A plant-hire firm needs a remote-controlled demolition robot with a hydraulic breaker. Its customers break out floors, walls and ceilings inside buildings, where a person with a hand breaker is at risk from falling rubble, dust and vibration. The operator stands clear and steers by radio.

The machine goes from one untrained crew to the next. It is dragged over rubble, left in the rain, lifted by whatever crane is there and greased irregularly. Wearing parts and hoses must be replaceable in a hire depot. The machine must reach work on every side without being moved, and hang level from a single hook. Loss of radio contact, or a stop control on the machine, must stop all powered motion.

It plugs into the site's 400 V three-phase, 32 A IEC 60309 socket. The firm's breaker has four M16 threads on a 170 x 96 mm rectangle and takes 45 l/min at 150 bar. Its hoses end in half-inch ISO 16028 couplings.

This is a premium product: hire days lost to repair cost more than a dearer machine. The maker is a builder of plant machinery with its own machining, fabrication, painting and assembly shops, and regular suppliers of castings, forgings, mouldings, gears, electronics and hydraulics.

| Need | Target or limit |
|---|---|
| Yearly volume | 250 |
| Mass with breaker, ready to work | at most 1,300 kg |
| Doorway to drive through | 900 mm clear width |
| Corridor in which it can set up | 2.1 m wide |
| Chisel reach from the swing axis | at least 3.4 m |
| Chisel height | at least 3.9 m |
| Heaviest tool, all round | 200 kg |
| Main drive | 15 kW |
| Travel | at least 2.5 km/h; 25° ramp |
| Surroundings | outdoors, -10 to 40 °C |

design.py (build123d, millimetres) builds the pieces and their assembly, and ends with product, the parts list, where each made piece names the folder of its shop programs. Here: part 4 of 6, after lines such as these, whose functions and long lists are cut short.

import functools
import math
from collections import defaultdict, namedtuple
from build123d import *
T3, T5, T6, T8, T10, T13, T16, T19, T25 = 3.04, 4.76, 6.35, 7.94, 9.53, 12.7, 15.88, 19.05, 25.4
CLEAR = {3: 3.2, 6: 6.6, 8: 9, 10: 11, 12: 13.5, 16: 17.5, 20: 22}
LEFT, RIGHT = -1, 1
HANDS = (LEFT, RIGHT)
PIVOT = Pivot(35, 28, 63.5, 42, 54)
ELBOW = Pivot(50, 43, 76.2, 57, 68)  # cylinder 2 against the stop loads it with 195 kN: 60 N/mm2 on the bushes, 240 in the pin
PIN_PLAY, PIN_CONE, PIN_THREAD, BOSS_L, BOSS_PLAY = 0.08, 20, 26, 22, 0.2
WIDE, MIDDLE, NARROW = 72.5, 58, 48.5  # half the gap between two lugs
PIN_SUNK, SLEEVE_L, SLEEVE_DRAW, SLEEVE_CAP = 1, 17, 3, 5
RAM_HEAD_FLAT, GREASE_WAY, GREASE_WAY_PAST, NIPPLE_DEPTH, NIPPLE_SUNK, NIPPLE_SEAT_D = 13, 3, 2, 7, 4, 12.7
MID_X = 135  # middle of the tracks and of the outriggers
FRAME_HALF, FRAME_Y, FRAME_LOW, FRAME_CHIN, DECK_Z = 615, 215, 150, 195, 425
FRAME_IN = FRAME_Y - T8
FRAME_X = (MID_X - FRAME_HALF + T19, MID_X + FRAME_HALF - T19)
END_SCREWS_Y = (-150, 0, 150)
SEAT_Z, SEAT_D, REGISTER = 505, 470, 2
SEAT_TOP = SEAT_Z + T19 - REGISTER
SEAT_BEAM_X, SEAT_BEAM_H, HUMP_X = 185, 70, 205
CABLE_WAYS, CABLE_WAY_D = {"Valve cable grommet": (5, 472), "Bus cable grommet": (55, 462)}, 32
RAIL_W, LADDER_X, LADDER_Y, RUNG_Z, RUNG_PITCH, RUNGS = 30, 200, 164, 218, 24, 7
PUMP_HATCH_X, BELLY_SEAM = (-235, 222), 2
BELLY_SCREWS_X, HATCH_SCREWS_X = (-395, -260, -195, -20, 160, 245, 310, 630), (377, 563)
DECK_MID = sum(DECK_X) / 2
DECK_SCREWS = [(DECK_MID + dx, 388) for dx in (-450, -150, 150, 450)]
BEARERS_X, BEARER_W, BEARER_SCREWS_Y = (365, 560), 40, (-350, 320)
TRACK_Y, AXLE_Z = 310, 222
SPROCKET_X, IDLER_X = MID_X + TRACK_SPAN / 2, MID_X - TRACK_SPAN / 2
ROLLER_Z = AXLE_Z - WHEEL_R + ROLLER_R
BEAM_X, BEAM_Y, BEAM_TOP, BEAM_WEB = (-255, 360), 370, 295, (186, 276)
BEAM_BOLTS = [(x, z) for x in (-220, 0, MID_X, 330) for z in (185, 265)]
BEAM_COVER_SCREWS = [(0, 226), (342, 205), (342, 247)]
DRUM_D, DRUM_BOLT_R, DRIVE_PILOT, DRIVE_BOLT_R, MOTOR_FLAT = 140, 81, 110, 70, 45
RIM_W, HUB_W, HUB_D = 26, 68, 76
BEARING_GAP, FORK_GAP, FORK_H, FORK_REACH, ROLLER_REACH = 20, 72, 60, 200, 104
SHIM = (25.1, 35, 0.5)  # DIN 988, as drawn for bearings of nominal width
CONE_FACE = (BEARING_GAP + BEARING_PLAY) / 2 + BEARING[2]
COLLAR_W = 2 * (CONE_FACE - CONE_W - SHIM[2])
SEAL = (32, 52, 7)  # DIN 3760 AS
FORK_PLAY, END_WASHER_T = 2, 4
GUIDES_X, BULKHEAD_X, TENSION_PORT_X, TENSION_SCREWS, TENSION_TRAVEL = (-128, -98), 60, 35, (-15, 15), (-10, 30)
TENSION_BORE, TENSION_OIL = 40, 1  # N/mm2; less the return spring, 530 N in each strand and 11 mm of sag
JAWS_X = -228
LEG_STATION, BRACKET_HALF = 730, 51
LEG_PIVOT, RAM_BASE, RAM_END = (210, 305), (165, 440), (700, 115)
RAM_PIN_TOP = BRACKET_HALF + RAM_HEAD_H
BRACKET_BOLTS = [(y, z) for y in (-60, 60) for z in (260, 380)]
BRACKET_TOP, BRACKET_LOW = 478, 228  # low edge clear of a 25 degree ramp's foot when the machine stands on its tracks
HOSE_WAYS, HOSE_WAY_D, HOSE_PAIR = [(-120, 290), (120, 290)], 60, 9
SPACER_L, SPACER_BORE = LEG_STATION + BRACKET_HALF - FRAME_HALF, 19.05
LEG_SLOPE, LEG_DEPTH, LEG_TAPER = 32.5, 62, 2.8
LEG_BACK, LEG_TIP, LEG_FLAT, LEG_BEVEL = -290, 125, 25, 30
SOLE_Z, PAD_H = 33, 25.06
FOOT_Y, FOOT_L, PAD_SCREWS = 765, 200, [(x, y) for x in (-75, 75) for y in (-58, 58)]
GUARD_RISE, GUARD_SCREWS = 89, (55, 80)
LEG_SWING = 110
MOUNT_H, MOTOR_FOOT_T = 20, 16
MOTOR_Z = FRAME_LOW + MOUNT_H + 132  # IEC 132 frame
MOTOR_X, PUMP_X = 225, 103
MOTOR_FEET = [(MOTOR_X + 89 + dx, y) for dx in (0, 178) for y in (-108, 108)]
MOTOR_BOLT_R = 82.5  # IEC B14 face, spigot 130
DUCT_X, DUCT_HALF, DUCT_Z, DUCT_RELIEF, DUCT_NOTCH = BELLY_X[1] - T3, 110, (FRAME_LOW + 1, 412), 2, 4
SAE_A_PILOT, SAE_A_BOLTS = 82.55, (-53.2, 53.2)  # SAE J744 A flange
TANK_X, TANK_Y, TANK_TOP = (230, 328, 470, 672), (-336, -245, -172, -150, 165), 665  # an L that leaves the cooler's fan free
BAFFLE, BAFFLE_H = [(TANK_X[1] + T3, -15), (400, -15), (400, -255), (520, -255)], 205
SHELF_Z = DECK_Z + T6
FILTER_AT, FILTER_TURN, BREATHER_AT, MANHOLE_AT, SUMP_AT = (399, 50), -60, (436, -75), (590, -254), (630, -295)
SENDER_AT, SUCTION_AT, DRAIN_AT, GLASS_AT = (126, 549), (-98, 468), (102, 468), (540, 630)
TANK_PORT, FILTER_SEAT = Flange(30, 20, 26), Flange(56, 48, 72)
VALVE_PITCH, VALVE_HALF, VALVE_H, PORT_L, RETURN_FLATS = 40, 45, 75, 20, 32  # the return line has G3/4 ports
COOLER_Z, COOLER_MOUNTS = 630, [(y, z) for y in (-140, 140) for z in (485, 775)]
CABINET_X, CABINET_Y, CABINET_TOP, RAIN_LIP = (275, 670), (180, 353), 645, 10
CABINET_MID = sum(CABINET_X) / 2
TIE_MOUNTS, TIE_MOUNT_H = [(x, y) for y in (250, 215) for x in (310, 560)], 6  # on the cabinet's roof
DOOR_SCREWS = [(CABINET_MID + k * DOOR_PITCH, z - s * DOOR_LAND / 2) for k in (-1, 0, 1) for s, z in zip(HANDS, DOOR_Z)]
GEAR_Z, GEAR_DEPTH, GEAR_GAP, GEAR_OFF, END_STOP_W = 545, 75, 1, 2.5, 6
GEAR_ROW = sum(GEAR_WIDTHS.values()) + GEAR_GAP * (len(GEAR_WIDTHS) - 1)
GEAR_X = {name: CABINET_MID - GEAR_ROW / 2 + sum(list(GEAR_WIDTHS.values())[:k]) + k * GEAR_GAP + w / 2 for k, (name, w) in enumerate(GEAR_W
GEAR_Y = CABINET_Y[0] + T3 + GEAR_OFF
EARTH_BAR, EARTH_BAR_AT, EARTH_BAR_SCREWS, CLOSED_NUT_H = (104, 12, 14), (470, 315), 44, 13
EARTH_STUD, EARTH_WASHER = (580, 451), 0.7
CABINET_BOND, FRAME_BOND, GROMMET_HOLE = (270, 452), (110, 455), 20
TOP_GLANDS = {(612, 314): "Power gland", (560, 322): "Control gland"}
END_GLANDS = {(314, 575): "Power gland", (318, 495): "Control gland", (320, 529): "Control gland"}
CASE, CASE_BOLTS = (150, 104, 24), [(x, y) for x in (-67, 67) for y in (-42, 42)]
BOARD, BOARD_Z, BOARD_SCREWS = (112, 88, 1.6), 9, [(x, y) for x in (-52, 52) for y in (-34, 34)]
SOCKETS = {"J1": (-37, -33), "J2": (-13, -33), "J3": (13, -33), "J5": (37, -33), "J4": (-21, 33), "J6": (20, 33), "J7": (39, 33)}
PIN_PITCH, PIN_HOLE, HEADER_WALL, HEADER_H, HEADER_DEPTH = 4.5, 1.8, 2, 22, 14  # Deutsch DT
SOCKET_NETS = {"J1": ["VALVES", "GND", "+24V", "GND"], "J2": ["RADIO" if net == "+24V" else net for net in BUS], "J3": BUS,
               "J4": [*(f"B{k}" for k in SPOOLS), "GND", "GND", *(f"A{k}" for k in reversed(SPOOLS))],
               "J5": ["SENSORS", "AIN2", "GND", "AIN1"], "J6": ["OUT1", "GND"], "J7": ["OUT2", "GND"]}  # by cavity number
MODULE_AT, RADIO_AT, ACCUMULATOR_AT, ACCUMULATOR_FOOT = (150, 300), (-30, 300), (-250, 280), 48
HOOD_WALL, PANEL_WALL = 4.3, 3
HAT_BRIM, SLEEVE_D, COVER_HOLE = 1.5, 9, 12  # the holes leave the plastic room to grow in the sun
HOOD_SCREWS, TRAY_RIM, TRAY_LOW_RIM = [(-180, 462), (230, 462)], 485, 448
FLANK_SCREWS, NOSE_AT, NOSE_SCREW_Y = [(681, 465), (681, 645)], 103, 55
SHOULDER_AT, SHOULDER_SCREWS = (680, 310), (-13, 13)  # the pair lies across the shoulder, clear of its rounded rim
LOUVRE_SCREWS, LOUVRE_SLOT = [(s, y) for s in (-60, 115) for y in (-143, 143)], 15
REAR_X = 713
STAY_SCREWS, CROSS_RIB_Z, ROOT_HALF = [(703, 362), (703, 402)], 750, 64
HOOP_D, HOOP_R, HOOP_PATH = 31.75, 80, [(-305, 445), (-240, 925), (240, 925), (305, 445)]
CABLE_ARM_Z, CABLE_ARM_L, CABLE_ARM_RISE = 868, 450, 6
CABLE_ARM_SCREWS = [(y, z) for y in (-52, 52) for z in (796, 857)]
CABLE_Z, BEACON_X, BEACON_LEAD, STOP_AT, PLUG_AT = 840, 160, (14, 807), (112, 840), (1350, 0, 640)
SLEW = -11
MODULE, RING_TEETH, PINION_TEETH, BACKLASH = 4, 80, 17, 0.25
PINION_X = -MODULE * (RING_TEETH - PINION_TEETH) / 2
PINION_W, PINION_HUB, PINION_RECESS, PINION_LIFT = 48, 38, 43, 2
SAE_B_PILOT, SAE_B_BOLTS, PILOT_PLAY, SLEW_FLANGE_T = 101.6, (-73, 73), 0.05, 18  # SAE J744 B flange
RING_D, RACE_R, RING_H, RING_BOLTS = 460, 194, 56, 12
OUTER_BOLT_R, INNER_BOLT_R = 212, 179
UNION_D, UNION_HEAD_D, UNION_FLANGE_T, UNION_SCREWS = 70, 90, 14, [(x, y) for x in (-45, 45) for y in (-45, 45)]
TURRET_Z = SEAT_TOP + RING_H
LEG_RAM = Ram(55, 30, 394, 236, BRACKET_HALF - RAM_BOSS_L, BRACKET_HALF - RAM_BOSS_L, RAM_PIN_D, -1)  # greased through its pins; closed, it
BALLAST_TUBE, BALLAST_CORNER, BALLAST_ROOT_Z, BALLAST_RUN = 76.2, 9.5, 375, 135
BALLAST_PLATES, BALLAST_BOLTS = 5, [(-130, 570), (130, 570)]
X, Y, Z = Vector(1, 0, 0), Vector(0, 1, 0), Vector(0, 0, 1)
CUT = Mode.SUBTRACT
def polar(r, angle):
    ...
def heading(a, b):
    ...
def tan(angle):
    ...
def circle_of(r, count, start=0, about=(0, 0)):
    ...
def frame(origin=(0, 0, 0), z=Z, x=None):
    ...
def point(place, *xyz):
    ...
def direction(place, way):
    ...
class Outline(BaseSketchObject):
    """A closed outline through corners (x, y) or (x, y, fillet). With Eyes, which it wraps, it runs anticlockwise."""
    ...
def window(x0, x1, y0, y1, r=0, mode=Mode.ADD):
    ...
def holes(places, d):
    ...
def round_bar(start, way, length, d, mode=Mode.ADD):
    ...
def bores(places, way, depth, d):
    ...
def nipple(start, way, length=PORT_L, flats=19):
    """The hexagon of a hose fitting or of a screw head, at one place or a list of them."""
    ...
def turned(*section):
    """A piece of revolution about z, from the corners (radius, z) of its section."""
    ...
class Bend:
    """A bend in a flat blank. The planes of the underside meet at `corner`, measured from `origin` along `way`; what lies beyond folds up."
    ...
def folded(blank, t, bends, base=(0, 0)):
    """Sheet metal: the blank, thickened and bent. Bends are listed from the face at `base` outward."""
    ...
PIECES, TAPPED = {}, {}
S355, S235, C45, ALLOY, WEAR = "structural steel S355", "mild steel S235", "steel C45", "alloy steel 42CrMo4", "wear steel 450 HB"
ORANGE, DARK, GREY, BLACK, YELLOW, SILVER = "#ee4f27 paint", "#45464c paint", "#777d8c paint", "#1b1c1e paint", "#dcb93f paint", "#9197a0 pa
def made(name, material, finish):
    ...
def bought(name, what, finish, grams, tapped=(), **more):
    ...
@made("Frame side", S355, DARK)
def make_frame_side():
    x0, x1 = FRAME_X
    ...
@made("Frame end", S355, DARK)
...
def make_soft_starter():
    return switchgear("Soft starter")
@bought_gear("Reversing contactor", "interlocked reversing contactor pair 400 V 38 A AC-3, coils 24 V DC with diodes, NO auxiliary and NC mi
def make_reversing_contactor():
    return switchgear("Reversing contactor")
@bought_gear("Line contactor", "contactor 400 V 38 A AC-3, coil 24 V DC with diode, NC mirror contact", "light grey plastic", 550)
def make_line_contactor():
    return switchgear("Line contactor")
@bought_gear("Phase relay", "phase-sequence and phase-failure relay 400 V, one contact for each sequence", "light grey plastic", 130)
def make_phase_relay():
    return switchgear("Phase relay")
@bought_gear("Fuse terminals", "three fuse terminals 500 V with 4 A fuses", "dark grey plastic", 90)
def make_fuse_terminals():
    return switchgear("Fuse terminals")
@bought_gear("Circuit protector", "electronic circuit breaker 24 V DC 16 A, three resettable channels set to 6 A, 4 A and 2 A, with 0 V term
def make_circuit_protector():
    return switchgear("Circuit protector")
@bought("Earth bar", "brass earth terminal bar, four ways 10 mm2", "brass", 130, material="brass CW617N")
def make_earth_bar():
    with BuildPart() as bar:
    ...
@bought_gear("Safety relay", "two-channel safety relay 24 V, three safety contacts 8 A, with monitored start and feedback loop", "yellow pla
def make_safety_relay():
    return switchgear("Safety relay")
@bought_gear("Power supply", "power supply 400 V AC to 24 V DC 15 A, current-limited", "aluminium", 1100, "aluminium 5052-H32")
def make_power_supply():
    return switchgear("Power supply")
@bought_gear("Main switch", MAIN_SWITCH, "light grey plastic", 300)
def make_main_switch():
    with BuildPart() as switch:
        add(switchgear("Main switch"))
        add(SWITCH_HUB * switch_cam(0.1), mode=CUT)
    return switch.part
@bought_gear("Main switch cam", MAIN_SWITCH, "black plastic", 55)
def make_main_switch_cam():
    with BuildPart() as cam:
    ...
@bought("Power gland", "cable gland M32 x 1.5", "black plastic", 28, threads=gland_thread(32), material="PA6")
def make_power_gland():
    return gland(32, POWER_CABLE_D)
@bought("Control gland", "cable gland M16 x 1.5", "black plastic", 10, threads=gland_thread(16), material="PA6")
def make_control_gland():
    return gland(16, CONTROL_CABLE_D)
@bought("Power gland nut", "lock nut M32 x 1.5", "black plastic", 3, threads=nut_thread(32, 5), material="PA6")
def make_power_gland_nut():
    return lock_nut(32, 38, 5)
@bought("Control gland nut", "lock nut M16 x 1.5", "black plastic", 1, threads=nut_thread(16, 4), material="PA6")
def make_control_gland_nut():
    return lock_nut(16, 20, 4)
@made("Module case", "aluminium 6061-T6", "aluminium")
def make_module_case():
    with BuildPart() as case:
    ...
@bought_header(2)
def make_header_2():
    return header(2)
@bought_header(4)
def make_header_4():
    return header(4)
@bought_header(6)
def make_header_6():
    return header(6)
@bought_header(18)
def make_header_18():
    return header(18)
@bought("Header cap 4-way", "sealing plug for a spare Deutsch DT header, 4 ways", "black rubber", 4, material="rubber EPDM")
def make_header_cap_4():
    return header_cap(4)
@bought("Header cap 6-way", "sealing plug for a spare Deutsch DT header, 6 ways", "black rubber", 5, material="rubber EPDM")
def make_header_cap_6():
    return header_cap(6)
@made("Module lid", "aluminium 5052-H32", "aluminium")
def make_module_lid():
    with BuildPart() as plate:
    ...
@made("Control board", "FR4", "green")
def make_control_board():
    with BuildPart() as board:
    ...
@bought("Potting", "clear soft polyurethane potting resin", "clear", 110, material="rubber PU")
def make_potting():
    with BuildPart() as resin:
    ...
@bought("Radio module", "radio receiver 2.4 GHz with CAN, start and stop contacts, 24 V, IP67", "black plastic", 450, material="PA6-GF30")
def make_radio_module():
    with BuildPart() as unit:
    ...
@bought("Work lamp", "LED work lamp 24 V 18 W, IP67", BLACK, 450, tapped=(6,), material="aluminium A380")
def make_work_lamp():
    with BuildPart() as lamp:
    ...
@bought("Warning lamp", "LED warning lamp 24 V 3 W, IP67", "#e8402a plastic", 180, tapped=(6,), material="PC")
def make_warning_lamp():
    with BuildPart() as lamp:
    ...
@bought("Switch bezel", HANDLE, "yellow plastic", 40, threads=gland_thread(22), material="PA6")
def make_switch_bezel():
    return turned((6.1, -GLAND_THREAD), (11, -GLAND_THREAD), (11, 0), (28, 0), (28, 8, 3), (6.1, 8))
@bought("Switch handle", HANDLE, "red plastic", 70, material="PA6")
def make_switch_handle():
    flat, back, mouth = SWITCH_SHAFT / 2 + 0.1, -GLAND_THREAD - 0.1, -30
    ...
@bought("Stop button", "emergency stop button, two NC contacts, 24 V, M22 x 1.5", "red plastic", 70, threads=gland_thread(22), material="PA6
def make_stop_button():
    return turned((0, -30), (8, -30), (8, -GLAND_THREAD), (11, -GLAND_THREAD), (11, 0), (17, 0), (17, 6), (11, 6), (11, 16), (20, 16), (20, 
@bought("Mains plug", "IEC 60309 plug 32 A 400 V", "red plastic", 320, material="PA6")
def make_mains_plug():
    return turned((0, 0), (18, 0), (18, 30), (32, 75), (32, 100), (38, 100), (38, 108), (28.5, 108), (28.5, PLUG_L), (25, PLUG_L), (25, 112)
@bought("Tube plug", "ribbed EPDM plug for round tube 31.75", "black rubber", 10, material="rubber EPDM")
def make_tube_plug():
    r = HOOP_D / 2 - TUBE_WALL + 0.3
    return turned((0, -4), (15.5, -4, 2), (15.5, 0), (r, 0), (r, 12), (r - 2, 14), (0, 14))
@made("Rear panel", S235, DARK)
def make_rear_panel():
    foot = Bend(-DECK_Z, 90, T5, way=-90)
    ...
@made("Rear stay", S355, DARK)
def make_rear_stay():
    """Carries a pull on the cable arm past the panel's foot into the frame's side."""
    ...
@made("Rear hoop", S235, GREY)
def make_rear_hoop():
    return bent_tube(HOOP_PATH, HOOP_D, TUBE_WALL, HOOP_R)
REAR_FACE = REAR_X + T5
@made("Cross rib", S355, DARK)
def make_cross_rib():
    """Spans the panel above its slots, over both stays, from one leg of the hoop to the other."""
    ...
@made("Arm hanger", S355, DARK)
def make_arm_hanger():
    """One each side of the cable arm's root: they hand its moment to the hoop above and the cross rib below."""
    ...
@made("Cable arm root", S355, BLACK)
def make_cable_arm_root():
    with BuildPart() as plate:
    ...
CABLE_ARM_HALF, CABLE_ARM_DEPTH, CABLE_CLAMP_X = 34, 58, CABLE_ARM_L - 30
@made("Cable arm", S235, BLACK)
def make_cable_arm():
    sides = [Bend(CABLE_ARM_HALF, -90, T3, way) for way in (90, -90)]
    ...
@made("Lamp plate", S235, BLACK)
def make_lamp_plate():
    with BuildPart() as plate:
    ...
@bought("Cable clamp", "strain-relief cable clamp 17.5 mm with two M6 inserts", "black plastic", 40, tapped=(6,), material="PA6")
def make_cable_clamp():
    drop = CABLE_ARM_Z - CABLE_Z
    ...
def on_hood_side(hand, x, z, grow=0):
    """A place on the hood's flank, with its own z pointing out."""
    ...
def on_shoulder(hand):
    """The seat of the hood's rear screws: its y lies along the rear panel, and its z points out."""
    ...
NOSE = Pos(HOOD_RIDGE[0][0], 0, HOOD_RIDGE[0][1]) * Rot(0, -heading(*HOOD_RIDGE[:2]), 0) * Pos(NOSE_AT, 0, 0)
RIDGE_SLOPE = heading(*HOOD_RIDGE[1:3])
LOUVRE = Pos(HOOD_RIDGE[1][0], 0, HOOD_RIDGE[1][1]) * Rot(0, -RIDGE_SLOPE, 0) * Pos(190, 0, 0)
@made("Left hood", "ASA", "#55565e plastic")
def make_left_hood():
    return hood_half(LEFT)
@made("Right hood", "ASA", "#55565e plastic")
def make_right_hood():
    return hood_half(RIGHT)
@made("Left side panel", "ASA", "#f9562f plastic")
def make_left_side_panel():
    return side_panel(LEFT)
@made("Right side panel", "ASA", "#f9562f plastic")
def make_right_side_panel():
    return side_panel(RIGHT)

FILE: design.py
@made("Louvre panel", "aluminium 5052-H32", GREY)
def make_louvre_panel():
    with BuildPart() as plate:
        with BuildSketch():
            Outline((-112, -162, 8), (135, -162, 25), (188, -90, 120), (188, 90, 120), (135, 162, 25), (-112, 162, 8), (-66, 0, 300))
            with Locations(*[(-42 + 24 * k, 0) for k in range(8)]):
                SlotArc(Edge.make_three_point_arc((-18, -112), (0, 0), (-18, 112)), 11, mode=CUT)
            holes(LOUVRE_SCREWS, CLEAR[6] + 1)
        extrude(amount=T5)
    return plate.part


UNDER_HOOD = Pos(0, 0, -HOOD_WALL - T3)


@made("Hood tab", S235, DARK)
def make_hood_tab():
    knee = Bend(12, -55, T3)
    seat = on_shoulder(RIGHT) * UNDER_HOOD * knee.turn()
    with BuildSketch() as blank:
        window(-12, knee.end + (REAR_X - point(seat, knee.end, 0, T3).X) / direction(seat, X).X, -24, 24)
        holes([(0, y) for y in SHOULDER_SCREWS], CLEAR[6] + 0.5)
    return folded(blank.sketch, T3, [knee], base=(-8, 0))


@made("Flank tab", S235, DARK)
def make_flank_tab():
    reach = 13
    knee = Bend(reach, -45, T3)
    foot = Bend(knee.past((REAR_X - T3 - FLANK_SCREWS[0][0] - reach) * math.sqrt(2)), -45, T3)
    with BuildSketch() as blank:
        window(-9, foot.past(24), -14, 14, 3)
        holes([(0, 0)], CLEAR[6] + 0.5)
    return folded(blank.sketch, T3, [knee, foot], base=(-7, 0))


@made("Nose stay", S235, DARK)
def make_nose_stay():
    knee = Bend(17, -70, T3, way=180)
    seat, half = NOSE * UNDER_HOOD * knee.turn(), NOSE_SCREW_Y + 15
    foot = -knee.end - (point(seat, -knee.end, 0, 0).Z - DECK_Z - T5) / direction(seat, X).Z
    with BuildSketch() as blank:
        Outline((foot, -half), (11, -half, 5), (11, half, 5), (foot, half))
        window(foot + 25, -knee.end - 20, 25 - half, half - 25, 10, CUT)
        holes(pair((0, 0), 0, NOSE_SCREW_Y), CLEAR[6] + 0.5)
    return folded(blank.sketch, T3, [knee])


@made("Hood rail", S235, DARK)
def make_hood_rail():
    knee = 185
    bend = Bend(knee, -RIDGE_SLOPE, T5)
    with BuildSketch() as blank:
        window(-78, bend.past(REAR_X - point(LOUVRE, knee, 0, -HOOD_WALL - T5).X), -15, 15)
        holes({(s, 0) for s, _ in LOUVRE_SCREWS}, CLEAR[6] + 0.5)
    return folded(blank.sketch, T5, [bend])


# ================================================================ screws
HEADS = {"ISO4762": {3: (5.5, 3, 2.5), 6: (10, 6, 5), 8: (13, 8, 6), 10: (16, 10, 8), 12: (18, 12, 10), 16: (24, 16, 14)},  # across, high, key
         "ISO7380": {6: (10.5, 3.3, 4), 8: (14, 4.4, 5)},
         "ISO4017": {8: (13, 5.3, 0), 10: (16, 6.4, 0), 12: (18, 7.5, 0), 20: (30, 12.5, 0)}}
SCREWS = {}

def screw_type(kind, d, length, lock="thread lock", grade=""):
    standard = {"Cap screw": "ISO4762", "Button screw": "ISO7380", "Bolt": "ISO4017"}[kind]
    name = f"{kind} M{d}x{length}, {lock}"
    SCREWS[name] = standard, d, length
    PIECES[name] = {"bought": f"{standard} M{d}x{length} {grade}".strip(), "finish": "blackened steel" if kind == "Bolt" else "zinc steel"}
    return name


def make_screw(name):
    standard, d, length = SCREWS[name]
    across, high, key = HEADS[standard][d]
    with BuildPart() as screw:
        if key:
            round_bar((0, 0, 0), Z, high, across)
            fillet(screw.edges().sort_by(Axis.Z)[-1], high * (0.8 if standard == "ISO7380" else 0.1))
            with BuildSketch(Plane.XY.offset(high)):
                RegularPolygon(key / 2, 6, major_radius=False)
            extrude(amount=-0.55 * high, mode=CUT)
        else:
            nipple((0, 0, 0), Z, high, across)
        round_bar((0, 0, 0), -Z, length, d)
    return screw.part


PIECES["Lock nut M10"] = {"bought": "ISO7040 M10", "finish": "zinc steel"}
PIECES["Washer M10"] = {"bought": "ISO7089 M10", "finish": "zinc steel"}
PIECES["Nut M20"] = {"bought": "ISO4032 M20", "finish": "zinc steel"}
PIECES["Washer M20"] = {"bought": "ISO7089 M20", "finish": "zinc steel"}


def weld_nut(size, flats, high):
    with BuildPart() as nut:
        with BuildSketch():
            Rectangle(flats, flats)
            holes([(0, 0)], size)
        extrude(amount=high)
    return nut.part


@bought("Weld nut M6", "square weld nut DIN 928 M6", DARK, 3, tapped=(6,), material=S235)
def make_weld_nut_m6():
    return weld_nut(6, 10, 5)


@bought("Weld nut M8", "square weld nut DIN 928 M8", DARK, 7, tapped=(8,), material=S235)
def make_weld_nut_m8():
    return weld_nut(8, 14, 6.5)


@bought("Closed weld nut M6", "closed-end round weld nut M6, watertight", SILVER, 8, tapped=(6,), material=S235)
def make_closed_weld_nut_m6():
    return turned((3, 0), (6, 0), (6, CLOSED_NUT_H), (0, CLOSED_NUT_H), (0, CLOSED_NUT_H - 2), (3, CLOSED_NUT_H - 2))


SEAL_WASHER_T = 2


@bought("Sealing washer", "steel washer 8.4 x 19 with bonded EPDM seal", "zinc steel", 3, material=S235)
def make_sealing_washer():
    return turned((4.2, 0), (9.5, 0), (9.5, SEAL_WASHER_T), (4.2, SEAL_WASHER_T))


def top_hat(grip):
    """A flanged steel sleeve that takes the screw's load past plastic or foam."""
    return turned((3.2, -grip), (SLEEVE_D / 2, -grip), (SLEEVE_D / 2, 0), (9, 0), (9, HAT_BRIM), (3.2, HAT_BRIM))


@bought("Hood sleeve", "flanged compression limiter, bore 6.4, short", "zinc steel", 3, material=S235)
def make_hood_sleeve():
    return top_hat(HOOD_WALL)


@bought("Panel sleeve", "flanged compression limiter, bore 6.4, long", "zinc steel", 3, material=S235)
def make_panel_sleeve():
    return top_hat(HOOD_WALL + PANEL_WALL)


@bought("Earth lock washer", "serrated lock washer DIN 6798 A 6.4", "zinc steel", 0.4, material=C45)
def make_earth_lock_washer():  # its teeth bite through the paint
    return turned((3.2, 0), (5.5, 0), (5.5, EARTH_WASHER), (3.2, EARTH_WASHER))


def make_lock_nut_m10():
    with BuildPart() as nut:
        nipple((0, 0, 0), Z, 8.4, 16)
        round_bar((0, 0, 0), Z, 11.4, 15)
        bores([(0, 0, 0)], Z, 11.4, 10)
    return nut.part


def make_washer_m10():
    return turned((5.25, 0), (10, 0), (10, 2), (5.25, 2))


def make_nut_m20():
    with BuildPart() as nut:
        nipple((0, 0, 0), Z, 18, 30)
        bores([(0, 0, 0)], Z, 18, 20)
    return nut.part


def make_washer_m20():
    return turned((10.5, 0), (18.5, 0), (18.5, 3), (10.5, 3))


CAP_3x6 = screw_type("Cap screw", 3, 6)
CAP_6x12, CAP_6x16, CAP_6x20, CAP_6x35, CAP_6x40 = (screw_type("Cap screw", 6, length) for length in (12, 16, 20, 35, 40))
CAP_8x16, CAP_8x20, CAP_8x25, CAP_8x30, CAP_8x45 = (screw_type("Cap screw", 8, length) for length in (16, 20, 25, 30, 45))
CAP_10x16, CAP_10x30, CAP_12x20, CAP_12x35, CAP_12x50 = (screw_type("Cap screw", *size) for size in ((10, 16), (10, 30), (12, 20), (12, 35), (12, 50)))
CAP_16x40, CAP_16x200 = (screw_type("Cap screw", 16, length, grade="10.9") for length in (40, 200))
BUTTON_6x16, BUTTON_6x20 = (screw_type("Button screw", 6, length, "nylon patch") for length in (16, 20))
BUTTON_8x16 = screw_type("Button screw", 8, 16)
BOLT_8x20, BOLT_10x20, BOLT_12x30, BOLT_20x160 = (screw_type("Bolt", *size) for size in ((8, 20), (10, 20), (12, 30), (20, 160)))


# ================================================================ putting it together
PLACES, BODIES = defaultdict(list), defaultdict(list, chassis=[])
JOINS, JOINTS, LOOPS, COUPLES, STOPS, DRIVES = [], [], [], [], [], []
RAMS, ELBOWS, HEADERS = {}, {}, {}
OIL = 20  # working pressure, N/mm2
RELIEF = 25 / OIL


class Bench:
    """Where copies are fitted in their order: on one body, in the frame `origin`."""

    def __init__(self, body, origin=Location(), steps=None):
        self.body, self.origin, self.steps = body, origin, [] if steps is None else steps

    def on(self, place=Location(), body=None):
        return Bench(body or self.body, self.origin * place, self.steps)

    def aside(self, place=Location(), body=None):
        """A bench for a sub-assembly."""
        return Bench(body or self.body, self.origin * place)

    def copy(self, piece, place=Location(), body=None):
        PLACES[piece].append(self.origin * place)
        name = f"{piece}-{len(PLACES[piece])}"
        BODIES[body or self.body].append(name)
        return name

    def step(self, names, way):
        """`way` leads from the place outward: one move or a list of them."""
        moves = [direction(self.origin, move) for move in (way if isinstance(way, list) else [way] if way else [])]
        how = {"path": moves} if len(moves) > 1 else {"from": moves[0].normalized(), "travel": moves[0].length} if moves else {}
        self.steps.append({"put": names, **how})

    def put(self, piece, place=Location(), way=None, body=None, **joins):
        name = self.copy(piece, place, body)
        self.step([name], way)
        for kind, others in joins.items():
            JOINS.extend([name, other, kind] for other in ([others] if isinstance(others, str) else others))
        return name

    def unit(self, fixed, moving, body, place=Location(), way=None):
        """Both parts of a bought unit."""
        names = [self.copy(fixed, place), self.copy(moving, place, body)]
        self.step(names, way)
        return names

    def screw(self, kind, points, way=Z, *onward):
        self.step([self.copy(kind, frame(p, way)) for p in points], [Vector(way) * (SCREWS[kind][2] + 2), *onward])

    def weld_nuts(self, sheet, size, points, way, kind="Weld nut"):
        for p in points:
            self.put(f"{kind} M{size}", frame(p, way), way * 200, weld=sheet)

    def take(self, name, other, way):
        self.steps.append({"group": name, "steps": other.steps})
        self.step(["@" + name], way)

    def joint(self, name, moves, at=(0, 0, 0), axis=Z, kind="hinge", on=None, **more):
        JOINTS.append({"name": name, "type": kind, "on": on or self.body, "moves": moves, "at": point(self.origin, *at), "axis": direction(self.origin, axis), **more})

    def loop(self, a, b, at):
        LOOPS.append({"between": [a, b], "at": point(self.origin, *at), "axis": direction(self.origin, Z)})


def drive(joint, by, rated, speed, brake=True, overload=RELIEF):
    """A cylinder's brake is its load-holding valve, a hydraulic motor's its spring-applied disc brake. The peak is what the relief valve passes."""
    DRIVES.append({"joint": joint, "by": by, "rated": round(rated), "peak": round(rated * overload), "speed": speed, "brake": brake})


def flank(hand, y, t):
    """A plate drawn as (x, z), between y and y + t on that side."""
    return frame((0, y + t if hand == RIGHT else -y, 0), -Y, X)


def crosswise(x):
    """A plate drawn as (y, z), from x to the rear."""
    return frame((x, 0, 0), X, Y)


def beside(hand, gap, t):
    """A link's side plate, from gap outward."""
    return Pos(0, 0, gap if hand == RIGHT else -gap - t)


def outward(at, hand, gap, turn=0):
    return frame((*tuple(at)[:2], hand * gap), hand * Z, polar(1, turn))


def weld_lugs(bench, places, gap, plates, piece="Lug boss"):
    return {(at, hand): bench.put(piece, outward(at, hand, gap), hand * Z * 60, weld=plate) for at in places for hand, plate in zip(HANDS, plates)}


def press_bushes(bench, place, tube, gap=WIDE):
    seat, (pivot, bush) = bench.on(place), (ELBOW, "Elbow bush") if tube.startswith("Elbow") else (PIVOT, "Pivot bush")
    for hand in HANDS:
        seat.put(bush, outward((0, 0), hand, tube_half(gap)), hand * Z * 40, press=tube)
    seat.put("Grease nipple", frame((pivot.boss / 2, 0, 0), X), X * 90)


def fit_pin(bench, at, gap=WIDE, pin=None, sleeve="Expander sleeve"):
    """The bolts draw a sleeve onto each cone, which presses it all round into its lug."""
    bench.put(pin or {WIDE: "Long pin", MIDDLE: "Leg pin", NARROW: "Short pin"}[gap], Pos(*at), -Z * 2 * (gap + BOSS_L))
    for hand in HANDS:
        face = point(bench.origin, *at, hand * gap)
        lug = next(f"{piece}-{k}" for piece in ("Lug boss", "Dark lug boss", "Elbow boss") for k, place in enumerate(PLACES[piece], 1) if (place.position - face).length < 0.1)
        bench.put(sleeve, outward(at, hand, gap + BOSS_L), hand * Z * 20, press=lug)
        bench.screw(BOLT_12x30, [(*at, hand * (gap + BOSS_L + SLEEVE_DRAW + SLEEVE_CAP))], hand * Z)


def fit_ram(bench, piece, name, ram, base, end, pushes, way):
    """A cylinder from a pin of the bench's body to a pin of the body that it pushes. Gives its copies, and benches on barrel and rod."""
    length = (Vector(end) - Vector(base)).length
    on_barrel = bench.on(Pos(base) * Rot(0, 0, heading(base, end)), name + " barrel")
    on_rod = on_barrel.on(Pos(length, 0), name + " rod")
    names = [on_barrel.copy(piece + " barrel"), on_rod.copy(piece + " rod")]
    if ram.nipples:
        unit = bench.aside()
        unit.step(names, None)
        for eye, turn in zip((on_barrel, on_rod), ram.nipples):
            Bench(eye.body, eye.origin, unit.steps).put("Grease nipple", eye_nipple(turn), polar(12, turn))
        bench.take(name + " with nipples", unit, way)
    else:
        bench.step(names, way)
    RAMS[name] = names[0], on_barrel.origin
    on_barrel.joint(name + " swing", on_barrel.body, on=bench.body)
    on_barrel.joint(name + " stroke", on_rod.body, axis=X, kind="slide", range=[ram.closed - length, ram.closed + ram.stroke - length])
    on_rod.loop(on_rod.body, pushes, (0, 0))
    return names, on_barrel, on_rod


def ram_torque(ram, base, end, pivot, pulls=False):
    """N m about the pivot at working pressure, as drawn."""
    lever = (Vector(pivot) - Vector(base)).cross((Vector(end) - Vector(base)).normalized()).length
    return OIL * math.pi / 4 * (ram.bore ** 2 - pulls * ram.rod ** 2) * lever / 1000


def fit_guard(bench, piece, side, rise, screws, way=Z * 150):
    guard = bench.on(frame((0, side * rise, 0), side * Y, X))
    guard.put(piece, way=way)
    guard.screw(BUTTON_8x16, [(*p, T3) for p in screws])


def fit_elbow(bench, line, port, out, toward, *onward):
    ELBOWS[line] = bench.put("Hose elbow", frame(port, out, toward), [out * 20, *onward]), PLACES["Hose elbow"][-1]


def fit_module(bench, name, screw, spare=()):
    module = bench.aside()
    case = module.put("Module case")
    card = module.aside(Pos(0, 0, BOARD_Z))
    board = card.put("Control board")
    for ref, at in SOCKETS.items():
        seat, ways = card.on(Pos(*at, BOARD[2])), len(SOCKET_NETS[ref])
        HEADERS[board, ref] = seat.put(f"Header {ways}-way", way=Z * 10, solder=board), seat.origin
        if ref in spare:
            seat.put(f"Header cap {ways}-way", Pos(0, 0, HEADER_H), Z * 10, press=HEADERS[board, ref][0])
    module.take(name + " board", card, Z * 30)
    module.screw(CAP_3x6, [(*p, BOARD_Z + BOARD[2]) for p in BOARD_SCREWS])
    module.steps.append({"put": [resin := module.copy("Potting", Pos(0, 0, BOARD_Z + BOARD[2]))], "in_place": "poured"})
    JOINS.append([resin, case, "glue"])
    bench.take(name, module, [Z * 100, Y * 200])
    bench.put("Module lid", Pos(0, 0, CASE[2]), [Z * 100, Y * 200])
    bench.screw(screw, [(*p, CASE[2] + T5) for p in CASE_BOLTS])


def build_frame(bench):
    """MAG fillet welds, as on all weldments of this machine, save round the rockers' bosses, which need a bevelled hole and a groove weld."""
    sides = [bench.put("Frame side", flank(LEFT, FRAME_IN, T8))]
    ends = [bench.put("Frame end", crosswise(x), Z * 300, weld=sides) for x in (FRAME_X[0] - T19, FRAME_X[1])]
    sides.append(bench.put("Frame side", flank(RIGHT, FRAME_IN, T8), Y * 50, weld=ends))
    for hand, side in zip(HANDS, sides):
        for rail in ("Belly rail", "Rear belly rail"):
            bench.put(rail, Pos(0, hand * (FRAME_IN - RAIL_W / 2), FRAME_LOW), -Z * 50, weld=side)
        bench.put("Hose ladder", frame((LADDER_X, hand * LADDER_Y, 0), hand * Y, -hand * X), Z * 300, weld=side)
    for way, plate in zip(HANDS, ends):
        bench.put("Socket plate", frame((MID_X + way * FRAME_HALF, 0, 0), way * X, way * Y), way * X * 20, weld=plate)
    duct = bench.put("Air duct", crosswise(DUCT_X), Z * 300, weld=ends[1])
    beams = [bench.put("Seat beam", crosswise(x), Z * 100, weld=sides) for x in (-SEAT_BEAM_X - T13, SEAT_BEAM_X)]
    bench.put("Ring seat", Pos(0, 0, SEAT_Z), Z * 50, weld=sides + beams)
    bench.put("Cowl seal", frame((DUCT_X, 0, MOTOR_Z), -X), -X * 30, glue=duct)
    for x, plate in zip((FRAME_X[0], FRAME_X[1] + T19), ends):
        for at in HOSE_WAYS:
            bench.put("Hose bush", frame((x, *at), X, Z), X * 30, press=plate)
    for piece, (x, z) in CABLE_WAYS.items():
        bench.put(piece, frame((x, FRAME_Y, z), Y), Y * 20, press=sides[1])


def fit_wheel(fork, piece, name):
    """The fork's back is toward +x, and its wheel turns about z, on two bearings set back to back."""
    hub = fork.aside()
    axle = hub.put("Wheel axle")
    wheel = hub.put(piece, way=Z * 90, body=name)
    for hand in HANDS:
        hub.put("Bearing shim", outward((0, 0), hand, COLLAR_W / 2), hand * Z * 40)
        inner, outer = hub.unit("Bearing inner ring", "Bearing outer ring", name, outward((0, 0), hand, BEARING_GAP / 2), hand * Z * 40)
        JOINS.extend([[inner, axle, "press"], [outer, wheel, "press"]])
        hub.put("Bearing shim", outward((0, 0), hand, CONE_FACE), hand * Z * 20)
        hub.put("Wheel seal", outward((0, 0), hand, HUB_W / 2 - SEAL[2]), hand * Z * 20, name, press=wheel)
        hub.put("Axle spacer", outward((0, 0), hand, CONE_FACE + SHIM[2]), hand * Z * 20)
    fork.take(name + " on its axle", hub, -X * 160)
    for hand in HANDS:
        fork.put("Axle washer", outward((0, 0), hand, FORK_GAP / 2 + T8), -X * 60)
        fork.screw(BOLT_10x20, [(0, 0, hand * (FORK_GAP / 2 + T8 + END_WASHER_T))], hand * Z)
    fork.joint(name, name)
    return wheel


def build_track(bench, hand, side):
    unit = bench.aside()
    plate = unit.put("Track plate", flank(hand, FRAME_Y, T13))
    wall = lambda x: frame((x + T8 * (hand == LEFT), hand * TRACK_Y, 0), hand * X, hand * Y)
    stations = [("Beam bulkhead", BULKHEAD_X), *(("Fork guide", x) for x in GUIDES_X), ("Inner fork jaw", JAWS_X)]
    stations += [("Roller wall", x) for x in (MID_X - FORK_H / 2 - T8, MID_X + FORK_H / 2)]
    walls = [unit.put(piece, wall(x), hand * Y * 30, weld=plate) for piece, x in stations]
    roller = unit.on(frame((MID_X, hand * TRACK_Y, ROLLER_Z), -Y, Z))
    for s in HANDS:
        roller.put("Roller fork leg", beside(s, FORK_GAP / 2, T8), -X * 120, weld=walls[-2:])
    outer = unit.aside()
    beam = outer.put(f"{side.capitalize()} track beam", frame((0, hand * BEAM_Y, 0), -hand * Y, hand * X), weld=[plate, *walls])
    outer.put("Outer fork jaw", wall(JAWS_X), -hand * Y * 150, weld=beam)
    outer.weld_nuts(beam, 6, [(x, hand * (BEAM_Y - T5), z) for x, z in BEAM_COVER_SCREWS], -hand * Y)
    unit.take(side + " track beam", outer, hand * Y * 200)

    fork = unit.aside(frame((IDLER_X, hand * TRACK_Y, AXLE_Z), -Y, X), side + " idler fork")
    bridge = fork.put("Fork bridge", frame((FORK_REACH, 0, 0), -X, Y))
    for s in HANDS:
        fork.put("Idler fork leg", beside(s, FORK_GAP / 2, T8), s * Z * 30, weld=bridge)
    tensioner = fork.on(body="chassis").unit("Tensioner barrel", "Tensioner rod", fork.body, frame((FORK_REACH + TENSIONER_L, 0, 0), -X, Z), X * 30)
    fork.screw(CAP_10x30, [(FORK_REACH - T13, 0, 0)], -X)
    idler = fit_wheel(fork, "Idler", side + " idler")
    unit.take(side + " idler fork", fork, -X * 380)
    unit.screw(CAP_8x20, [(BULKHEAD_X + T8, hand * TRACK_Y + y, AXLE_Z) for y in TENSION_SCREWS], X)
    fork.joint(side + " track tension", fork.body, axis=X, kind="slide", on="chassis", range=list(TENSION_TRAVEL))  # forward takes up wear, back frees the track
    drive(side + " track tension", tensioner, TENSION_OIL * math.pi / 4 * TENSION_BORE ** 2, 10)

    fit_wheel(roller, "Track roller", side + " roller")
    unit.put("Beam cover", flank(hand, BEAM_Y, T3), hand * Y * 20)
    unit.screw(BUTTON_6x16, [(x, hand * (BEAM_Y + T3), z) for x, z in BEAM_COVER_SCREWS], hand * Y)
    bench.take(side + " track unit", unit, hand * Y * 100)
    bench.screw(CAP_12x20, [(x, hand * FRAME_IN, z) for x, z in BEAM_BOLTS], -hand * Y, -hand * Y * RAIL_W, -Z * 200)

    name = side + " track"
    axle = bench.on(frame((SPROCKET_X, hand * (FRAME_Y + T13), AXLE_Z), hand * Y, X))
    motor = axle.unit("Track motor", "Track motor hub", name, way=Z * 200)
    axle.screw(CAP_12x35, [(*p, -T13 - T8) for p in circle_of(DRIVE_BOLT_R, 4, 45)], -Z, -Z * 75, hand * Y * 200)
    sprocket = bench.put("Sprocket", flank(hand, TRACK_Y - T13 / 2, T13) * Pos(SPROCKET_X, AXLE_Z), hand * Y * 100, body=name)
    axle.on(body=name).screw(CAP_8x25, [(*p, SPROCKET_SEAT + T13) for p in circle_of(DRUM_BOLT_R, 8)])
    track = bench.copy("Rubber track", frame((MID_X, hand * TRACK_Y, AXLE_Z), -Y, X))
    bench.steps.append({"put": [track], "in_place": "wound"})  # an endless band, levered on with the idler drawn back
    bench.joint(name, name, (SPROCKET_X, hand * TRACK_Y, AXLE_Z), -Y)
    COUPLES.append({"follows": side + " idler", "drive": name, "between": [idler, sprocket], "belt": track})  # the track runs round and turns the roller too
    drive(name, motor, 650, 360)


def ram_pin_seat(bench, at, out):
    """Its z leads to the pin's head, which faces away from the frame; the stop lies toward the foot."""
    return bench.on(Pos(*at) * Rot(0, 0, math.copysign(90 - LEG_SLOPE, at[0])) * Rot(0, 90 - 90 * out, 0))


def weld_pin_stop(bench, at, out, boss):
    ram_pin_seat(bench, at, out).put("Pin stop", Pos(0, 0, BRACKET_HALF), Z * 20, weld=boss)


def fit_ram_pin(bench, at, out):
    seat = ram_pin_seat(bench, at, out)
    seat.put("Ram pin", way=Z * 120)
    seat.put("Grease nipple", Pos(0, 0, RAM_PIN_TOP - NIPPLE_SUNK), Z * 20)
    seat.put("End washer", outward((0, 0), LEFT, BRACKET_HALF), -Z * 20)
    seat.screw(BOLT_8x20, [(0, 0, -BRACKET_HALF - END_WASHER_T)], -Z)


def build_leg(bracket, name, out):
    leg = bracket.aside(body=name)
    shell = leg.put("Leg shell", LEG)
    weld_lugs(leg, [LEG_PIVOT], MIDDLE, [shell] * 2, "Dark lug boss")
    bosses = weld_lugs(leg, [RAM_END], LEG_RAM.end_gap, [shell] * 2, "Ram boss")
    weld_pin_stop(leg, RAM_END, out, bosses[RAM_END, out])
    leg.put("Leg belly", LEG * Pos(LEG_BELLY[0][0], 0, LEG_BELLY[0][1]) * Rot(0, -heading(*LEG_BELLY), 0), direction(LEG, -Z) * 60, weld=shell)
    leg.put("Leg cap", LEG * crosswise(LEG_TIP - 4 - T5), direction(LEG, -Z) * 100, weld=shell)
    leg.put("Foot", frame((FOOT_Y, SOLE_Z - T8, 0), Y, X), -Y * 20, weld=shell)
    leg.put("Foot pad", frame((FOOT_Y, 0, 0), Y, X), X * 220)
    leg.screw(CAP_8x20, [(FOOT_Y + x, SOLE_Z, z) for x, z in PAD_SCREWS], Y)  # socket heads, as only a key has room beside the shell
    along = (Vector(RAM_END) - Vector(RAM_BASE)).normalized()
    ram, on_barrel, _ = fit_ram(bracket, "Leg cylinder", name + " cylinder", LEG_RAM, RAM_BASE, RAM_END, name, along * 150)
    fit_ram_pin(bracket, RAM_BASE, out)
    bracket.take(name, leg, along * 650)
    on_leg = bracket.on(body=name)
    fit_pin(on_leg, LEG_PIVOT, MIDDLE)
    fit_ram_pin(on_leg, RAM_END, out)
    fit_guard(on_barrel, "Leg guard", 1, GUARD_RISE, [(x, 0) for x in GUARD_SCREWS])
    bracket.joint(name, name, LEG_PIVOT, range=[0, LEG_SWING])
    drive(name, ram, ram_torque(LEG_RAM, RAM_BASE, RAM_END, LEG_PIVOT), 30)


def build_outriggers(bench, end, name):
    """end is -1 at the nose and 1 at the rear; the bracket's own z points away from the frame."""
    station = frame((MID_X + end * LEG_STATION, 0, 0), end * X, end * Y)
    bracket = bench.aside(station)
    inner = bracket.put("Inner bracket plate", Pos(0, 0, -BRACKET_HALF))
    pivots = [Pos(hand * LEG_PIVOT[0], LEG_PIVOT[1]) * Rot(0, 0, -90) for hand in HANDS]
    spacers = [bracket.put("Bracket spacer", Pos(*at, BRACKET_HALF - SPACER_L), Z * 170, weld=inner) for at in BRACKET_BOLTS]
    tubes = [bracket.put("Bracket tube", at, Z * 110, weld=inner) for at in pivots]
    outer = bracket.put("Outer bracket plate", Pos(0, 0, BRACKET_HALF - T10), Z * 30, weld=spacers + tubes)
    bosses = weld_lugs(bracket, RAM_BASES, LEG_RAM.base_gap, [inner, outer], "Ram boss")
    for at in RAM_BASES:
        weld_pin_stop(bracket, at, RIGHT, bosses[at, RIGHT])
    bracket.put("Bracket cap", frame((0, BRACKET_TOP, 0), Y, X), Y * 30, weld=[inner, outer])
    for at, tube in zip(pivots, tubes):
        press_bushes(bracket, at, tube, MIDDLE)
    for at in HOSE_WAYS:
        bracket.put("Hose grommet", outward(at, LEFT, BRACKET_HALF), -Z * 20, press=inner)
    for hand, side in zip(HANDS, ("left", "right")):
        build_leg(bracket.on(Rot(0, 90 - 90 * hand * end, 0)), f"{name} {side} outrigger", hand * end)
    bench.take(name + " outriggers", bracket, end * X * 100)
    face = bench.aside()
    plate = face.put("Bracket face plate", station * Pos(0, 0, BRACKET_HALF))
    if end > 0:
        tube = face.put("Ballast tube", Pos(BALLAST_X - BALLAST_RUN, 0, BALLAST_ROOT_Z) * Rot(0, -45, 0), X * 30, weld=plate)
        face.put("Ballast carrier", crosswise(BALLAST_X), X * 30, weld=tube)
    bench.take(name + " face plate", face, end * X * 50)
    bench.on(station).screw(CAP_16x200, [(*at, BRACKET_HALF + T10) for at in BRACKET_BOLTS])


BALLAST_X = MID_X + LEG_STATION + BRACKET_HALF + T10 + BALLAST_RUN


def build_ballast(bench):
    for k in range(BALLAST_PLATES):
        bench.put("Ballast plate", crosswise(BALLAST_X + T10 + k * T25), X * 30)
    x = BALLAST_X + T10 + BALLAST_PLATES * T25
    for at in BALLAST_BOLTS:
        bench.put("Washer M20", frame((x, *at), X), X * 10)
        bench.screw(BOLT_20x160, [(x + 3, *at)], X)
        bench.put("Nut M20", frame((BALLAST_X, *at), -X), -X * 25)


def build_slew_drive(bench):
    """Union and motor are screwed on from below, where the turret does not cover their screws."""
    bench.unit("Rotary union", "Rotary union spindle", "turret", Pos(0, 0, SEAT_Z), -Z * 160)
    PLACES["Rotary union spindle"][0] *= Rot(0, 0, SLEW)
    bench.screw(CAP_8x30, [(*p, SEAT_Z - UNION_FLANGE_T) for p in UNION_SCREWS], -Z)
    for line, z in zip(("turret feed", "turret return"), UNION_PORTS):
        fit_elbow(bench, line, (0, -UNION_HALF - 6, SEAT_Z + z), -Y, (-1, 0, -tan(20)), -Y * 40, -Z * 350)
    mesh = Rot(0, 0, 180 + SLEW * RING_TEETH / PINION_TEETH)
    shaft = bench.on(Pos(PINION_X, 0, SEAT_Z) * mesh, "slew pinion")
    motor = [bench.copy("Slew motor", Pos(PINION_X, 0, SEAT_Z)), shaft.copy("Slew motor shaft")]
    bench.step(motor, -Z * 100)
    bench.screw(CAP_12x35, [(PINION_X, y, SEAT_Z - SLEW_FLANGE_T) for y in SAE_B_BOLTS], -Z)
    pinion = shaft.put("Slew pinion", Pos(0, 0, T19 + PINION_LIFT), Z * 60)
    shaft.put("Pinion washer", Pos(0, 0, T19 + PINION_LIFT + PINION_HUB), Z * 20)
    shaft.screw(BOLT_8x20, [(0, 0, T19 + PINION_LIFT + PINION_HUB + END_WASHER_T)])
    rings = [bench.copy("Slewing outer ring", Pos(0, 0, SEAT_TOP)), bench.copy("Slewing gear ring", Pos(0, 0, SEAT_TOP) * TURRET, "turret")]
    bench.step(rings, Z * 120)
    bench.screw(CAP_12x50, [(*p, SEAT_TOP + RING_H - 23) for p in circle_of(OUTER_BOLT_R, RING_BOLTS, 15)])
    bench.joint("slew", "turret", (0, 0, TURRET_Z))
    shaft.joint("slew pinion", "slew pinion", on="chassis")
    COUPLES.append({"follows": "slew pinion", "drive": "slew", "ratio": RING_TEETH / PINION_TEETH, "between": [pinion, rings[1]]})
    drive("slew", motor, 2100, 36)


def build_power_pack(bench):
    pack = bench.aside()
    axis = pack.on(Pos(MOTOR_X, 0, MOTOR_Z))
    motor = axis.unit("Electric motor", "Electric motor rotor", "pump drive")
    axis.put("Shaft coupling", way=-X * 60, body="pump drive")
    motor_screw, pump_screw = (Pos(x, 0, key) for x, key in SET_SCREWS)
    axis.put("Set screw", motor_screw, Z * 30, "pump drive")
    axis.put("Bell housing", way=-X * 100)
    axis.screw(CAP_10x30, [(-12, *p) for p in circle_of(MOTOR_BOLT_R, 4, 45)], -X)
    pack.unit("Pump", "Pump shaft", "pump drive", Pos(PUMP_X, 0, MOTOR_Z), -X * 60)
    axis.put("Set screw", pump_screw, Z * 90, "pump drive")
    pack.screw(CAP_10x30, [(PUMP_X - 12, y, MOTOR_Z) for y in SAE_A_BOLTS], -X)
    fit_elbow(pack, "pump", (PUMP_X + PUMP_PORT_X, PUMP_HALF - PORT_L, MOTOR_Z), Y, (-1, 0, tan(20)))
    pack.step([pack.copy("Motor mount", Pos(*p, FRAME_LOW)) for p in MOTOR_FEET], -Z * 40)
    for x, y in MOTOR_FEET:
        for piece, z in (("Washer M10", 0), ("Lock nut M10", 2)):
            pack.put(piece, Pos(x, y, FRAME_LOW + MOUNT_H + MOTOR_FOOT_T + z), [Z * 18, Y * y])
    pack.put("Belly plate", Pos(0, 0, FRAME_LOW - T6), -Z * 20)
    pack.screw(CAP_10x16, [(*p, FRAME_LOW - T6) for p in MOTOR_FEET], -Z)
    valves = bench.aside()
    valves.put("Valve plate", Pos(0, 0, FRAME_LOW - T5))
    valves.put("Chassis valve bank", BASE_VALVE, Z * 30)
    valves.screw(CAP_8x16, [(*p, FRAME_LOW - T5) for p in BASE_VALVE_FEET], -Z)
    bench.take("chassis valves", valves, -Z * 120)
    bench.screw(CAP_8x16, [(*p, FRAME_LOW - T5) for p in belly_screws(*VALVE_PLATE_X)], -Z)
    bench.take("power pack", pack, -Z * 400)
    bench.screw(CAP_8x16, [(*p, FRAME_LOW - T6) for p in belly_screws(*MOTOR_PLATE_X)], -Z)
    axis.joint("pump drive", "pump drive", axis=X)
    drive("pump drive", motor, 49, 2930 * 6, brake=False, overload=2.5)


def close_belly(bench):
    """The hatches go on when every hose has been tightened and tried under pressure."""
    bench.put("Pump hatch", Pos(0, 0, FRAME_LOW - T5), -Z * 20)
    bench.screw(CAP_8x16, [(*p, FRAME_LOW - T5) for p in belly_screws(*PUMP_HATCH_X)], -Z)
    for hand in HANDS:
        bench.put("Belly hatch", Pos(sum(HATCH_SCREWS_X) / 2, 0, FRAME_LOW - T6 - T5) * Rot(0, 0, 90 - 90 * hand), -Z * 20)
    bench.screw(CAP_8x20, [(*p, FRAME_LOW - T6 - T5) for p in HATCH_SCREWS], -Z)


def fit_flanged(bench, piece, place, reach, screw=CAP_6x20, travel=30):
    seat = bench.on(place)
    seat.put(piece, way=Z * travel)
    seat.screw(screw, [(*p, FLANGE_T) for p in pair((0, 0), *reach)])

def build_deck(bench):
    for hand, piece, bearer_y in zip(HANDS, ("Left tray", "Right tray"), BEARER_SCREWS_Y):
        deck = bench.aside()
        tray = deck.put(piece, Pos(DECK_MID, 0, DECK_Z - T5) * Rot(0, 0, 90 - 90 * hand))
        deck.weld_nuts(tray, 8, [(x, bearer_y, DECK_Z - T5) for x in BEARERS_X], -Z)
        deck.weld_nuts(tray, 6, [(*p, DECK_Z - T5) for p in TRAY_UNIT_SCREWS[hand]], -Z)
        for at in HOOD_SCREWS:
            deck.on(on_hood_side(hand, *at)).weld_nuts(tray, 6, [(0, 0, -HOOD_WALL - T5)], -Z)
        bench.take(piece.lower(), deck, hand * Y * 200)
        bench.screw(BUTTON_8x16, [(x, hand * (FRAME_Y + T5), z) for x, z in DECK_SCREWS], hand * Y)


TANK_FITTINGS = {"Return filter": Pos(*FILTER_AT, TANK_TOP) * Rot(0, 0, FILTER_TURN), "Filler breather": Pos(*BREATHER_AT, TANK_TOP),  # both under the louvre
                 "Sight glass": frame((GLASS_AT[0], TANK_Y[0], GLASS_AT[1]), -Y, Z), "Oil sensor": frame((TANK_X[1], *SENDER_AT), -X, Y),
                 "Suction flange": frame((TANK_X[1], *SUCTION_AT), -X, Z), "Drain flange": frame((TANK_X[1], *DRAIN_AT), -X, Z)}


def build_tank(bench):
    tank = bench.aside()
    floor, walls = tank.put("Tank floor", Pos(0, 0, SHELF_Z)), []
    for piece, path in TANK_WALLS.items():
        walls.append(tank.put(piece, Pos(0, 0, TANK_MID) * web_place(path), Z * 250, weld=[floor, *walls]))
    front, outer, _ = walls
    tank.put("Tank baffle", Pos(0, 0, SHELF_Z + T3 + BAFFLE_H / 2) * web_place(BAFFLE), Z * 250, weld=[floor, front])
    lid = tank.put("Tank lid", Pos(0, 0, TANK_TOP - T3), Z * 20, weld=walls)
    for x in BEARERS_X:
        tank.put("Tank bearer", Pos(x, 0, DECK_Z), -Z * 20, weld=floor)
    sump, manhole = tank.on(frame((*SUMP_AT, SHELF_Z), -Z)), tank.on(Pos(*MANHOLE_AT, TANK_TOP))
    sump.put("Sump boss", way=Z * 20, weld=floor)
    manhole.put("Cleaning pad", way=Z * 20, weld=lid)
    for (piece, place), sheet in zip(TANK_FITTINGS.items(), (lid, lid, outer, front, front, front)):
        tank.on(place).put("Filter pad" if piece == "Return filter" else "Tank pad", way=Z * 20, weld=sheet)
    sump.put("Drain plug", Pos(0, 0, T10), Z * 20)
    manhole.put("Cleaning cover", Pos(0, 0, T10), Z * 20)
    manhole.screw(CAP_6x16, [(*p, T10 + FLANGE_T) for p in MANHOLE_BOLTS])
    for piece, place in TANK_FITTINGS.items():
        port = FILTER_SEAT if piece == "Return filter" else TANK_PORT
        fit_flanged(tank, piece, place * Pos(0, 0, T10), (0, port.reach), CAP_6x16, 190)
    bench.take("oil tank", tank, Z * 200)
    bench.screw(CAP_8x20, [(x, BEARER_SCREWS_Y[0], SHELF_Z) for x in BEARERS_X])


EARTH_POINTS = [frame((EARTH_STUD[0], CABINET_Y[0] + T3, EARTH_STUD[1]), Y, -X), frame((CABINET_X[0], *CABINET_BOND), -X, -Y),
                frame((FRAME_BOND[0], FRAME_Y, FRAME_BOND[1]), Y, X)]  # each wire leaves along its own x


def fit_earth(bench, place, *onward):
    """The wire's lug lies between the washer and the screw's head."""
    earth = bench.on(place)
    earth.put("Earth lock washer", way=[Z * 14, *onward])
    earth.screw(CAP_6x12, [(0, 0, EARTH_WASHER + 1)], Z, *onward)


EARTH_BAR_Z = SHELF_Z + T3 + CLOSED_NUT_H


def build_cabinet(bench):
    """Every screw in its walls ends in a closed nut. Each device unclips from the rail and comes straight out through the doorway."""
    cabinet, closed = bench.aside(), "Closed weld nut"
    shell = cabinet.put("Cabinet shell", frame((0, CABINET_Y[0], 0), Y, Z))
    cabinet.on(EARTH_POINTS[0]).weld_nuts(shell, 6, [(0, 0, -T3)], -Z, closed)
    rail = cabinet.put("DIN rail", frame((CABINET_MID, CABINET_Y[0] + T3, GEAR_Z), Y, Z), Y * 200, weld=shell)
    floor = cabinet.put("Cabinet floor", Pos(0, 0, SHELF_Z), -Z * 20, weld=shell)
    for at in pair(EARTH_BAR_AT, EARTH_BAR_SCREWS):
        cabinet.put(closed + " M6", frame((*at, EARTH_BAR_Z), -Z), Y * 80, weld=floor)
    walls = [cabinet.put("Cabinet front end", crosswise(CABINET_X[0]), -X * 50, weld=[shell, floor])]
    cabinet.put(closed + " M6", EARTH_POINTS[1] * frame((0, 0, -T3), -Z), Y * 120, weld=walls[0])
    walls.append(cabinet.put("Cabinet rear end", crosswise(CABINET_X[1] - T3), X * 50, weld=[shell, floor]))
    front = cabinet.aside()
    sheet = front.put("Door frame", flank(RIGHT, CABINET_Y[1] - T3, T3), weld=[shell, floor, *walls])
    front.weld_nuts(sheet, 6, [(x, CABINET_Y[1] - T3, z) for x, z in DOOR_SCREWS], -Y, closed)
    cabinet.take("door frame with nuts", front, Y * 50)
    on_rail = lambda x: frame((x, GEAR_Y, GEAR_Z), Y, Z)
    for s in HANDS:
        cabinet.put("Rail end stop", on_rail(CABINET_MID + s * (GEAR_ROW + END_STOP_W) / 2), [Y * 60, -s * X * 30, Y * 150], snap=rail)
    *devices, switch = GEAR_X
    for piece in devices:
        cabinet.put(piece, on_rail(GEAR_X[piece]), Y * 200, snap=rail)
    JOINS.append([cabinet.unit(switch, switch + " cam", "main switch", on_rail(GEAR_X[switch]), Y * 200)[0], rail, "snap"])
    cabinet.put("Earth bar", Pos(*EARTH_BAR_AT, EARTH_BAR_Z), [Z * 50, Y * 80])
    cabinet.screw(CAP_6x20, [(*p, EARTH_BAR_Z + EARTH_BAR[2]) for p in pair(EARTH_BAR_AT, EARTH_BAR_SCREWS)], Z, Z * 40, Y * 80)
    seats = [(piece, Pos(*at, CABINET_TOP)) for at, piece in TOP_GLANDS.items()] + [(piece, frame((CABINET_X[0], *at), -X)) for at, piece in END_GLANDS.items()]
    for piece, seat in seats:
        cabinet.put(piece, seat, direction(seat, Z) * 14)
        cabinet.put(piece + " nut", seat * frame((0, 0, -T3), -Z), [direction(seat, -Z) * 50, X * (CABINET_MID - seat.position.X), Y * 120])
    for at in TIE_MOUNTS:
        cabinet.put("Tie mount", Pos(*at, CABINET_TOP), Z * 20, glue=shell)
    fit_earth(cabinet, EARTH_POINTS[0], Z * 100, Y * 60, Z * 100)
    fit_earth(cabinet, EARTH_POINTS[1], Z * 40)
    bench.take("cabinet", cabinet, Z * 250)
    for x in BEARERS_X:
        bench.put("Sealing washer", Pos(x, BEARER_SCREWS_Y[1], SHELF_Z + T3), [Z * 80, Y * 150])
    bench.screw(CAP_8x25, [(x, BEARER_SCREWS_Y[1], SHELF_Z + T3 + SEAL_WASHER_T) for x in BEARERS_X], Z, Z * 80, Y * 150)
    fit_earth(bench, EARTH_POINTS[2], Vector(0, -200, 150))
    fit_module(bench.on(Pos(*MODULE_AT, DECK_Z)), "chassis control module", CAP_6x40)
    fit_flanged(bench, "Radio module", Pos(*RADIO_AT, DECK_Z), (60, 0))
    for hand in HANDS:
        fit_flanged(bench, "Accumulator", Pos(ACCUMULATOR_AT[0], hand * ACCUMULATOR_AT[1], DECK_Z) * Rot(0, 0, 90 - 90 * hand), (ACCUMULATOR_FOOT, 0))


CABLE_ARM = Pos(REAR_FACE + T10 + T3 * tan(CABLE_ARM_RISE), 0, CABLE_ARM_Z) * Rot(0, -CABLE_ARM_RISE, 0)
BEACON = CABLE_ARM * Pos(BEACON_X, 0, -CABLE_ARM_DEPTH - T3)


def build_rear_frame(bench):
    rear = bench.aside()
    panel = rear.put("Rear panel", crosswise(REAR_X))
    rear.weld_nuts(panel, 8, [(REAR_X, *p) for p in CABLE_ARM_SCREWS], -X)
    for hand in HANDS:
        rear.put("Rear stay", flank(hand, FRAME_Y, T8), -X * 60, weld=panel)
    hoop = rear.on(crosswise(REAR_X + T5 + HOOP_D / 2))
    rib = rear.put("Cross rib", Pos(0, 0, CROSS_RIB_Z), X * 40, weld=panel)
    hangers = [rear.put("Arm hanger", flank(hand, ROOT_HALF + 4, T8), X * 40, weld=[panel, rib]) for hand in HANDS]
    tube = hoop.put("Rear hoop", way=[Y * 100, Z * 60], weld=[panel, rib, *hangers])
    for y in sorted({y for _, y in LOUVRE_SCREWS}):
        strip = rear.aside(LOUVRE * Pos(0, y, -HOOD_WALL - T5))
        rail = strip.put("Hood rail", weld=panel)
        strip.weld_nuts(rail, 6, [(s, 0, 0) for s, at in LOUVRE_SCREWS if at == y], -Z)
        rear.take(rail.lower() + " with nuts", strip, -X * 30)
    for hand, side in zip(HANDS, ("left", "right")):
        strip = rear.aside(on_shoulder(hand) * UNDER_HOOD)
        strip.weld_nuts(strip.put("Hood tab", weld=panel), 6, [(0, y, 0) for y in SHOULDER_SCREWS], -Z)
        rear.take(side + " hood tab", strip, -X * 30)
        for at, level in zip(FLANK_SCREWS, ("lower", "upper")):
            strip = rear.aside(on_hood_side(hand, *at) * UNDER_HOOD)
            strip.weld_nuts(strip.put("Flank tab", weld=panel), 6, [(0, 0, 0)], -Z)
            rear.take(f"{level} {side} flank tab", strip, -X * 30)
    for foot, knee in (HOOP_PATH[:2], HOOP_PATH[:1:-1]):
        inward = polar(1, heading(foot, knee))
        hoop.put("Tube plug", frame((*foot, 0), inward), -inward * 20, press=tube)
    rear.put("Grommet", frame((REAR_X, *BEACON_LEAD), -X), -X * 20, press=panel)
    rear.put("Cooler seal", frame((REAR_X, 0, COOLER_Z), -X, -Y), -X * 30, glue=panel)
    cooler = rear.aside()
    cooler.put("Oil cooler", Pos(COOLER_X, 0, COOLER_Z))
    cooler.step([cooler.copy("Rubber mount", frame((REAR_X, *p), -X)) for p in COOLER_MOUNTS], X * 20)
    rear.take("cooler", cooler, -X * 60)
    rear.screw(BUTTON_8x16, [(REAR_X + T5, *p) for p in COOLER_MOUNTS], X)
    for piece, at in (("Power gland", (0, CABLE_Z)), ("Stop button", STOP_AT)):
        rear.put(piece, frame((REAR_X + T5, *at), X), X * 60)
    for piece, at in (("Power gland nut", (0, CABLE_Z)), ("Lock nut M22", STOP_AT)):
        rear.put(piece, frame((REAR_X, *at), -X), -X * 130)
    bench.take("rear frame", rear, [X * 40, Z * 320])
    bench.screw(CAP_8x20, [(FRAME_X[1] + T19 / 2, y, DECK_Z + T5) for y in END_SCREWS_Y], Z, Z * 120, X * 150, Z * 450)
    for hand in HANDS:
        bench.screw(CAP_8x16, [(x, hand * (FRAME_Y + T8), z) for x, z in STAY_SCREWS], hand * Y)
    arm = bench.aside()
    root = arm.put("Cable arm root", crosswise(REAR_X + T5))
    channel = arm.put("Cable arm", CABLE_ARM, X * 30, weld=root)
    arm.put("Lamp plate", BEACON, -Z * 20, weld=channel)
    arm.put("Warning lamp", BEACON * Rot(180, 0, 0), -Z * 20)
    arm.on(BEACON).screw(CAP_6x12, [(*p, T3) for p in pair((0, 0), 28)])
    arm.put("Cable clamp", CABLE_ARM * Pos(CABLE_CLAMP_X, 0), -Z * 60)
    arm.on(CABLE_ARM).screw(CAP_6x12, [(*p, T3) for p in pair((CABLE_CLAMP_X, 0), 10)])
    bench.take("cable arm", arm, X * 40)
    bench.screw(CAP_8x25, [(REAR_FACE + T10, *p) for p in CABLE_ARM_SCREWS], X)
    bench.put("Mains plug", frame(PLUG_AT, -Z), X * 100, "mains plug")
    bench.joint("plug on its cable", "mains plug", PLUG_AT, Y, range=[-10, 10], slack=True)  # it dangles every way
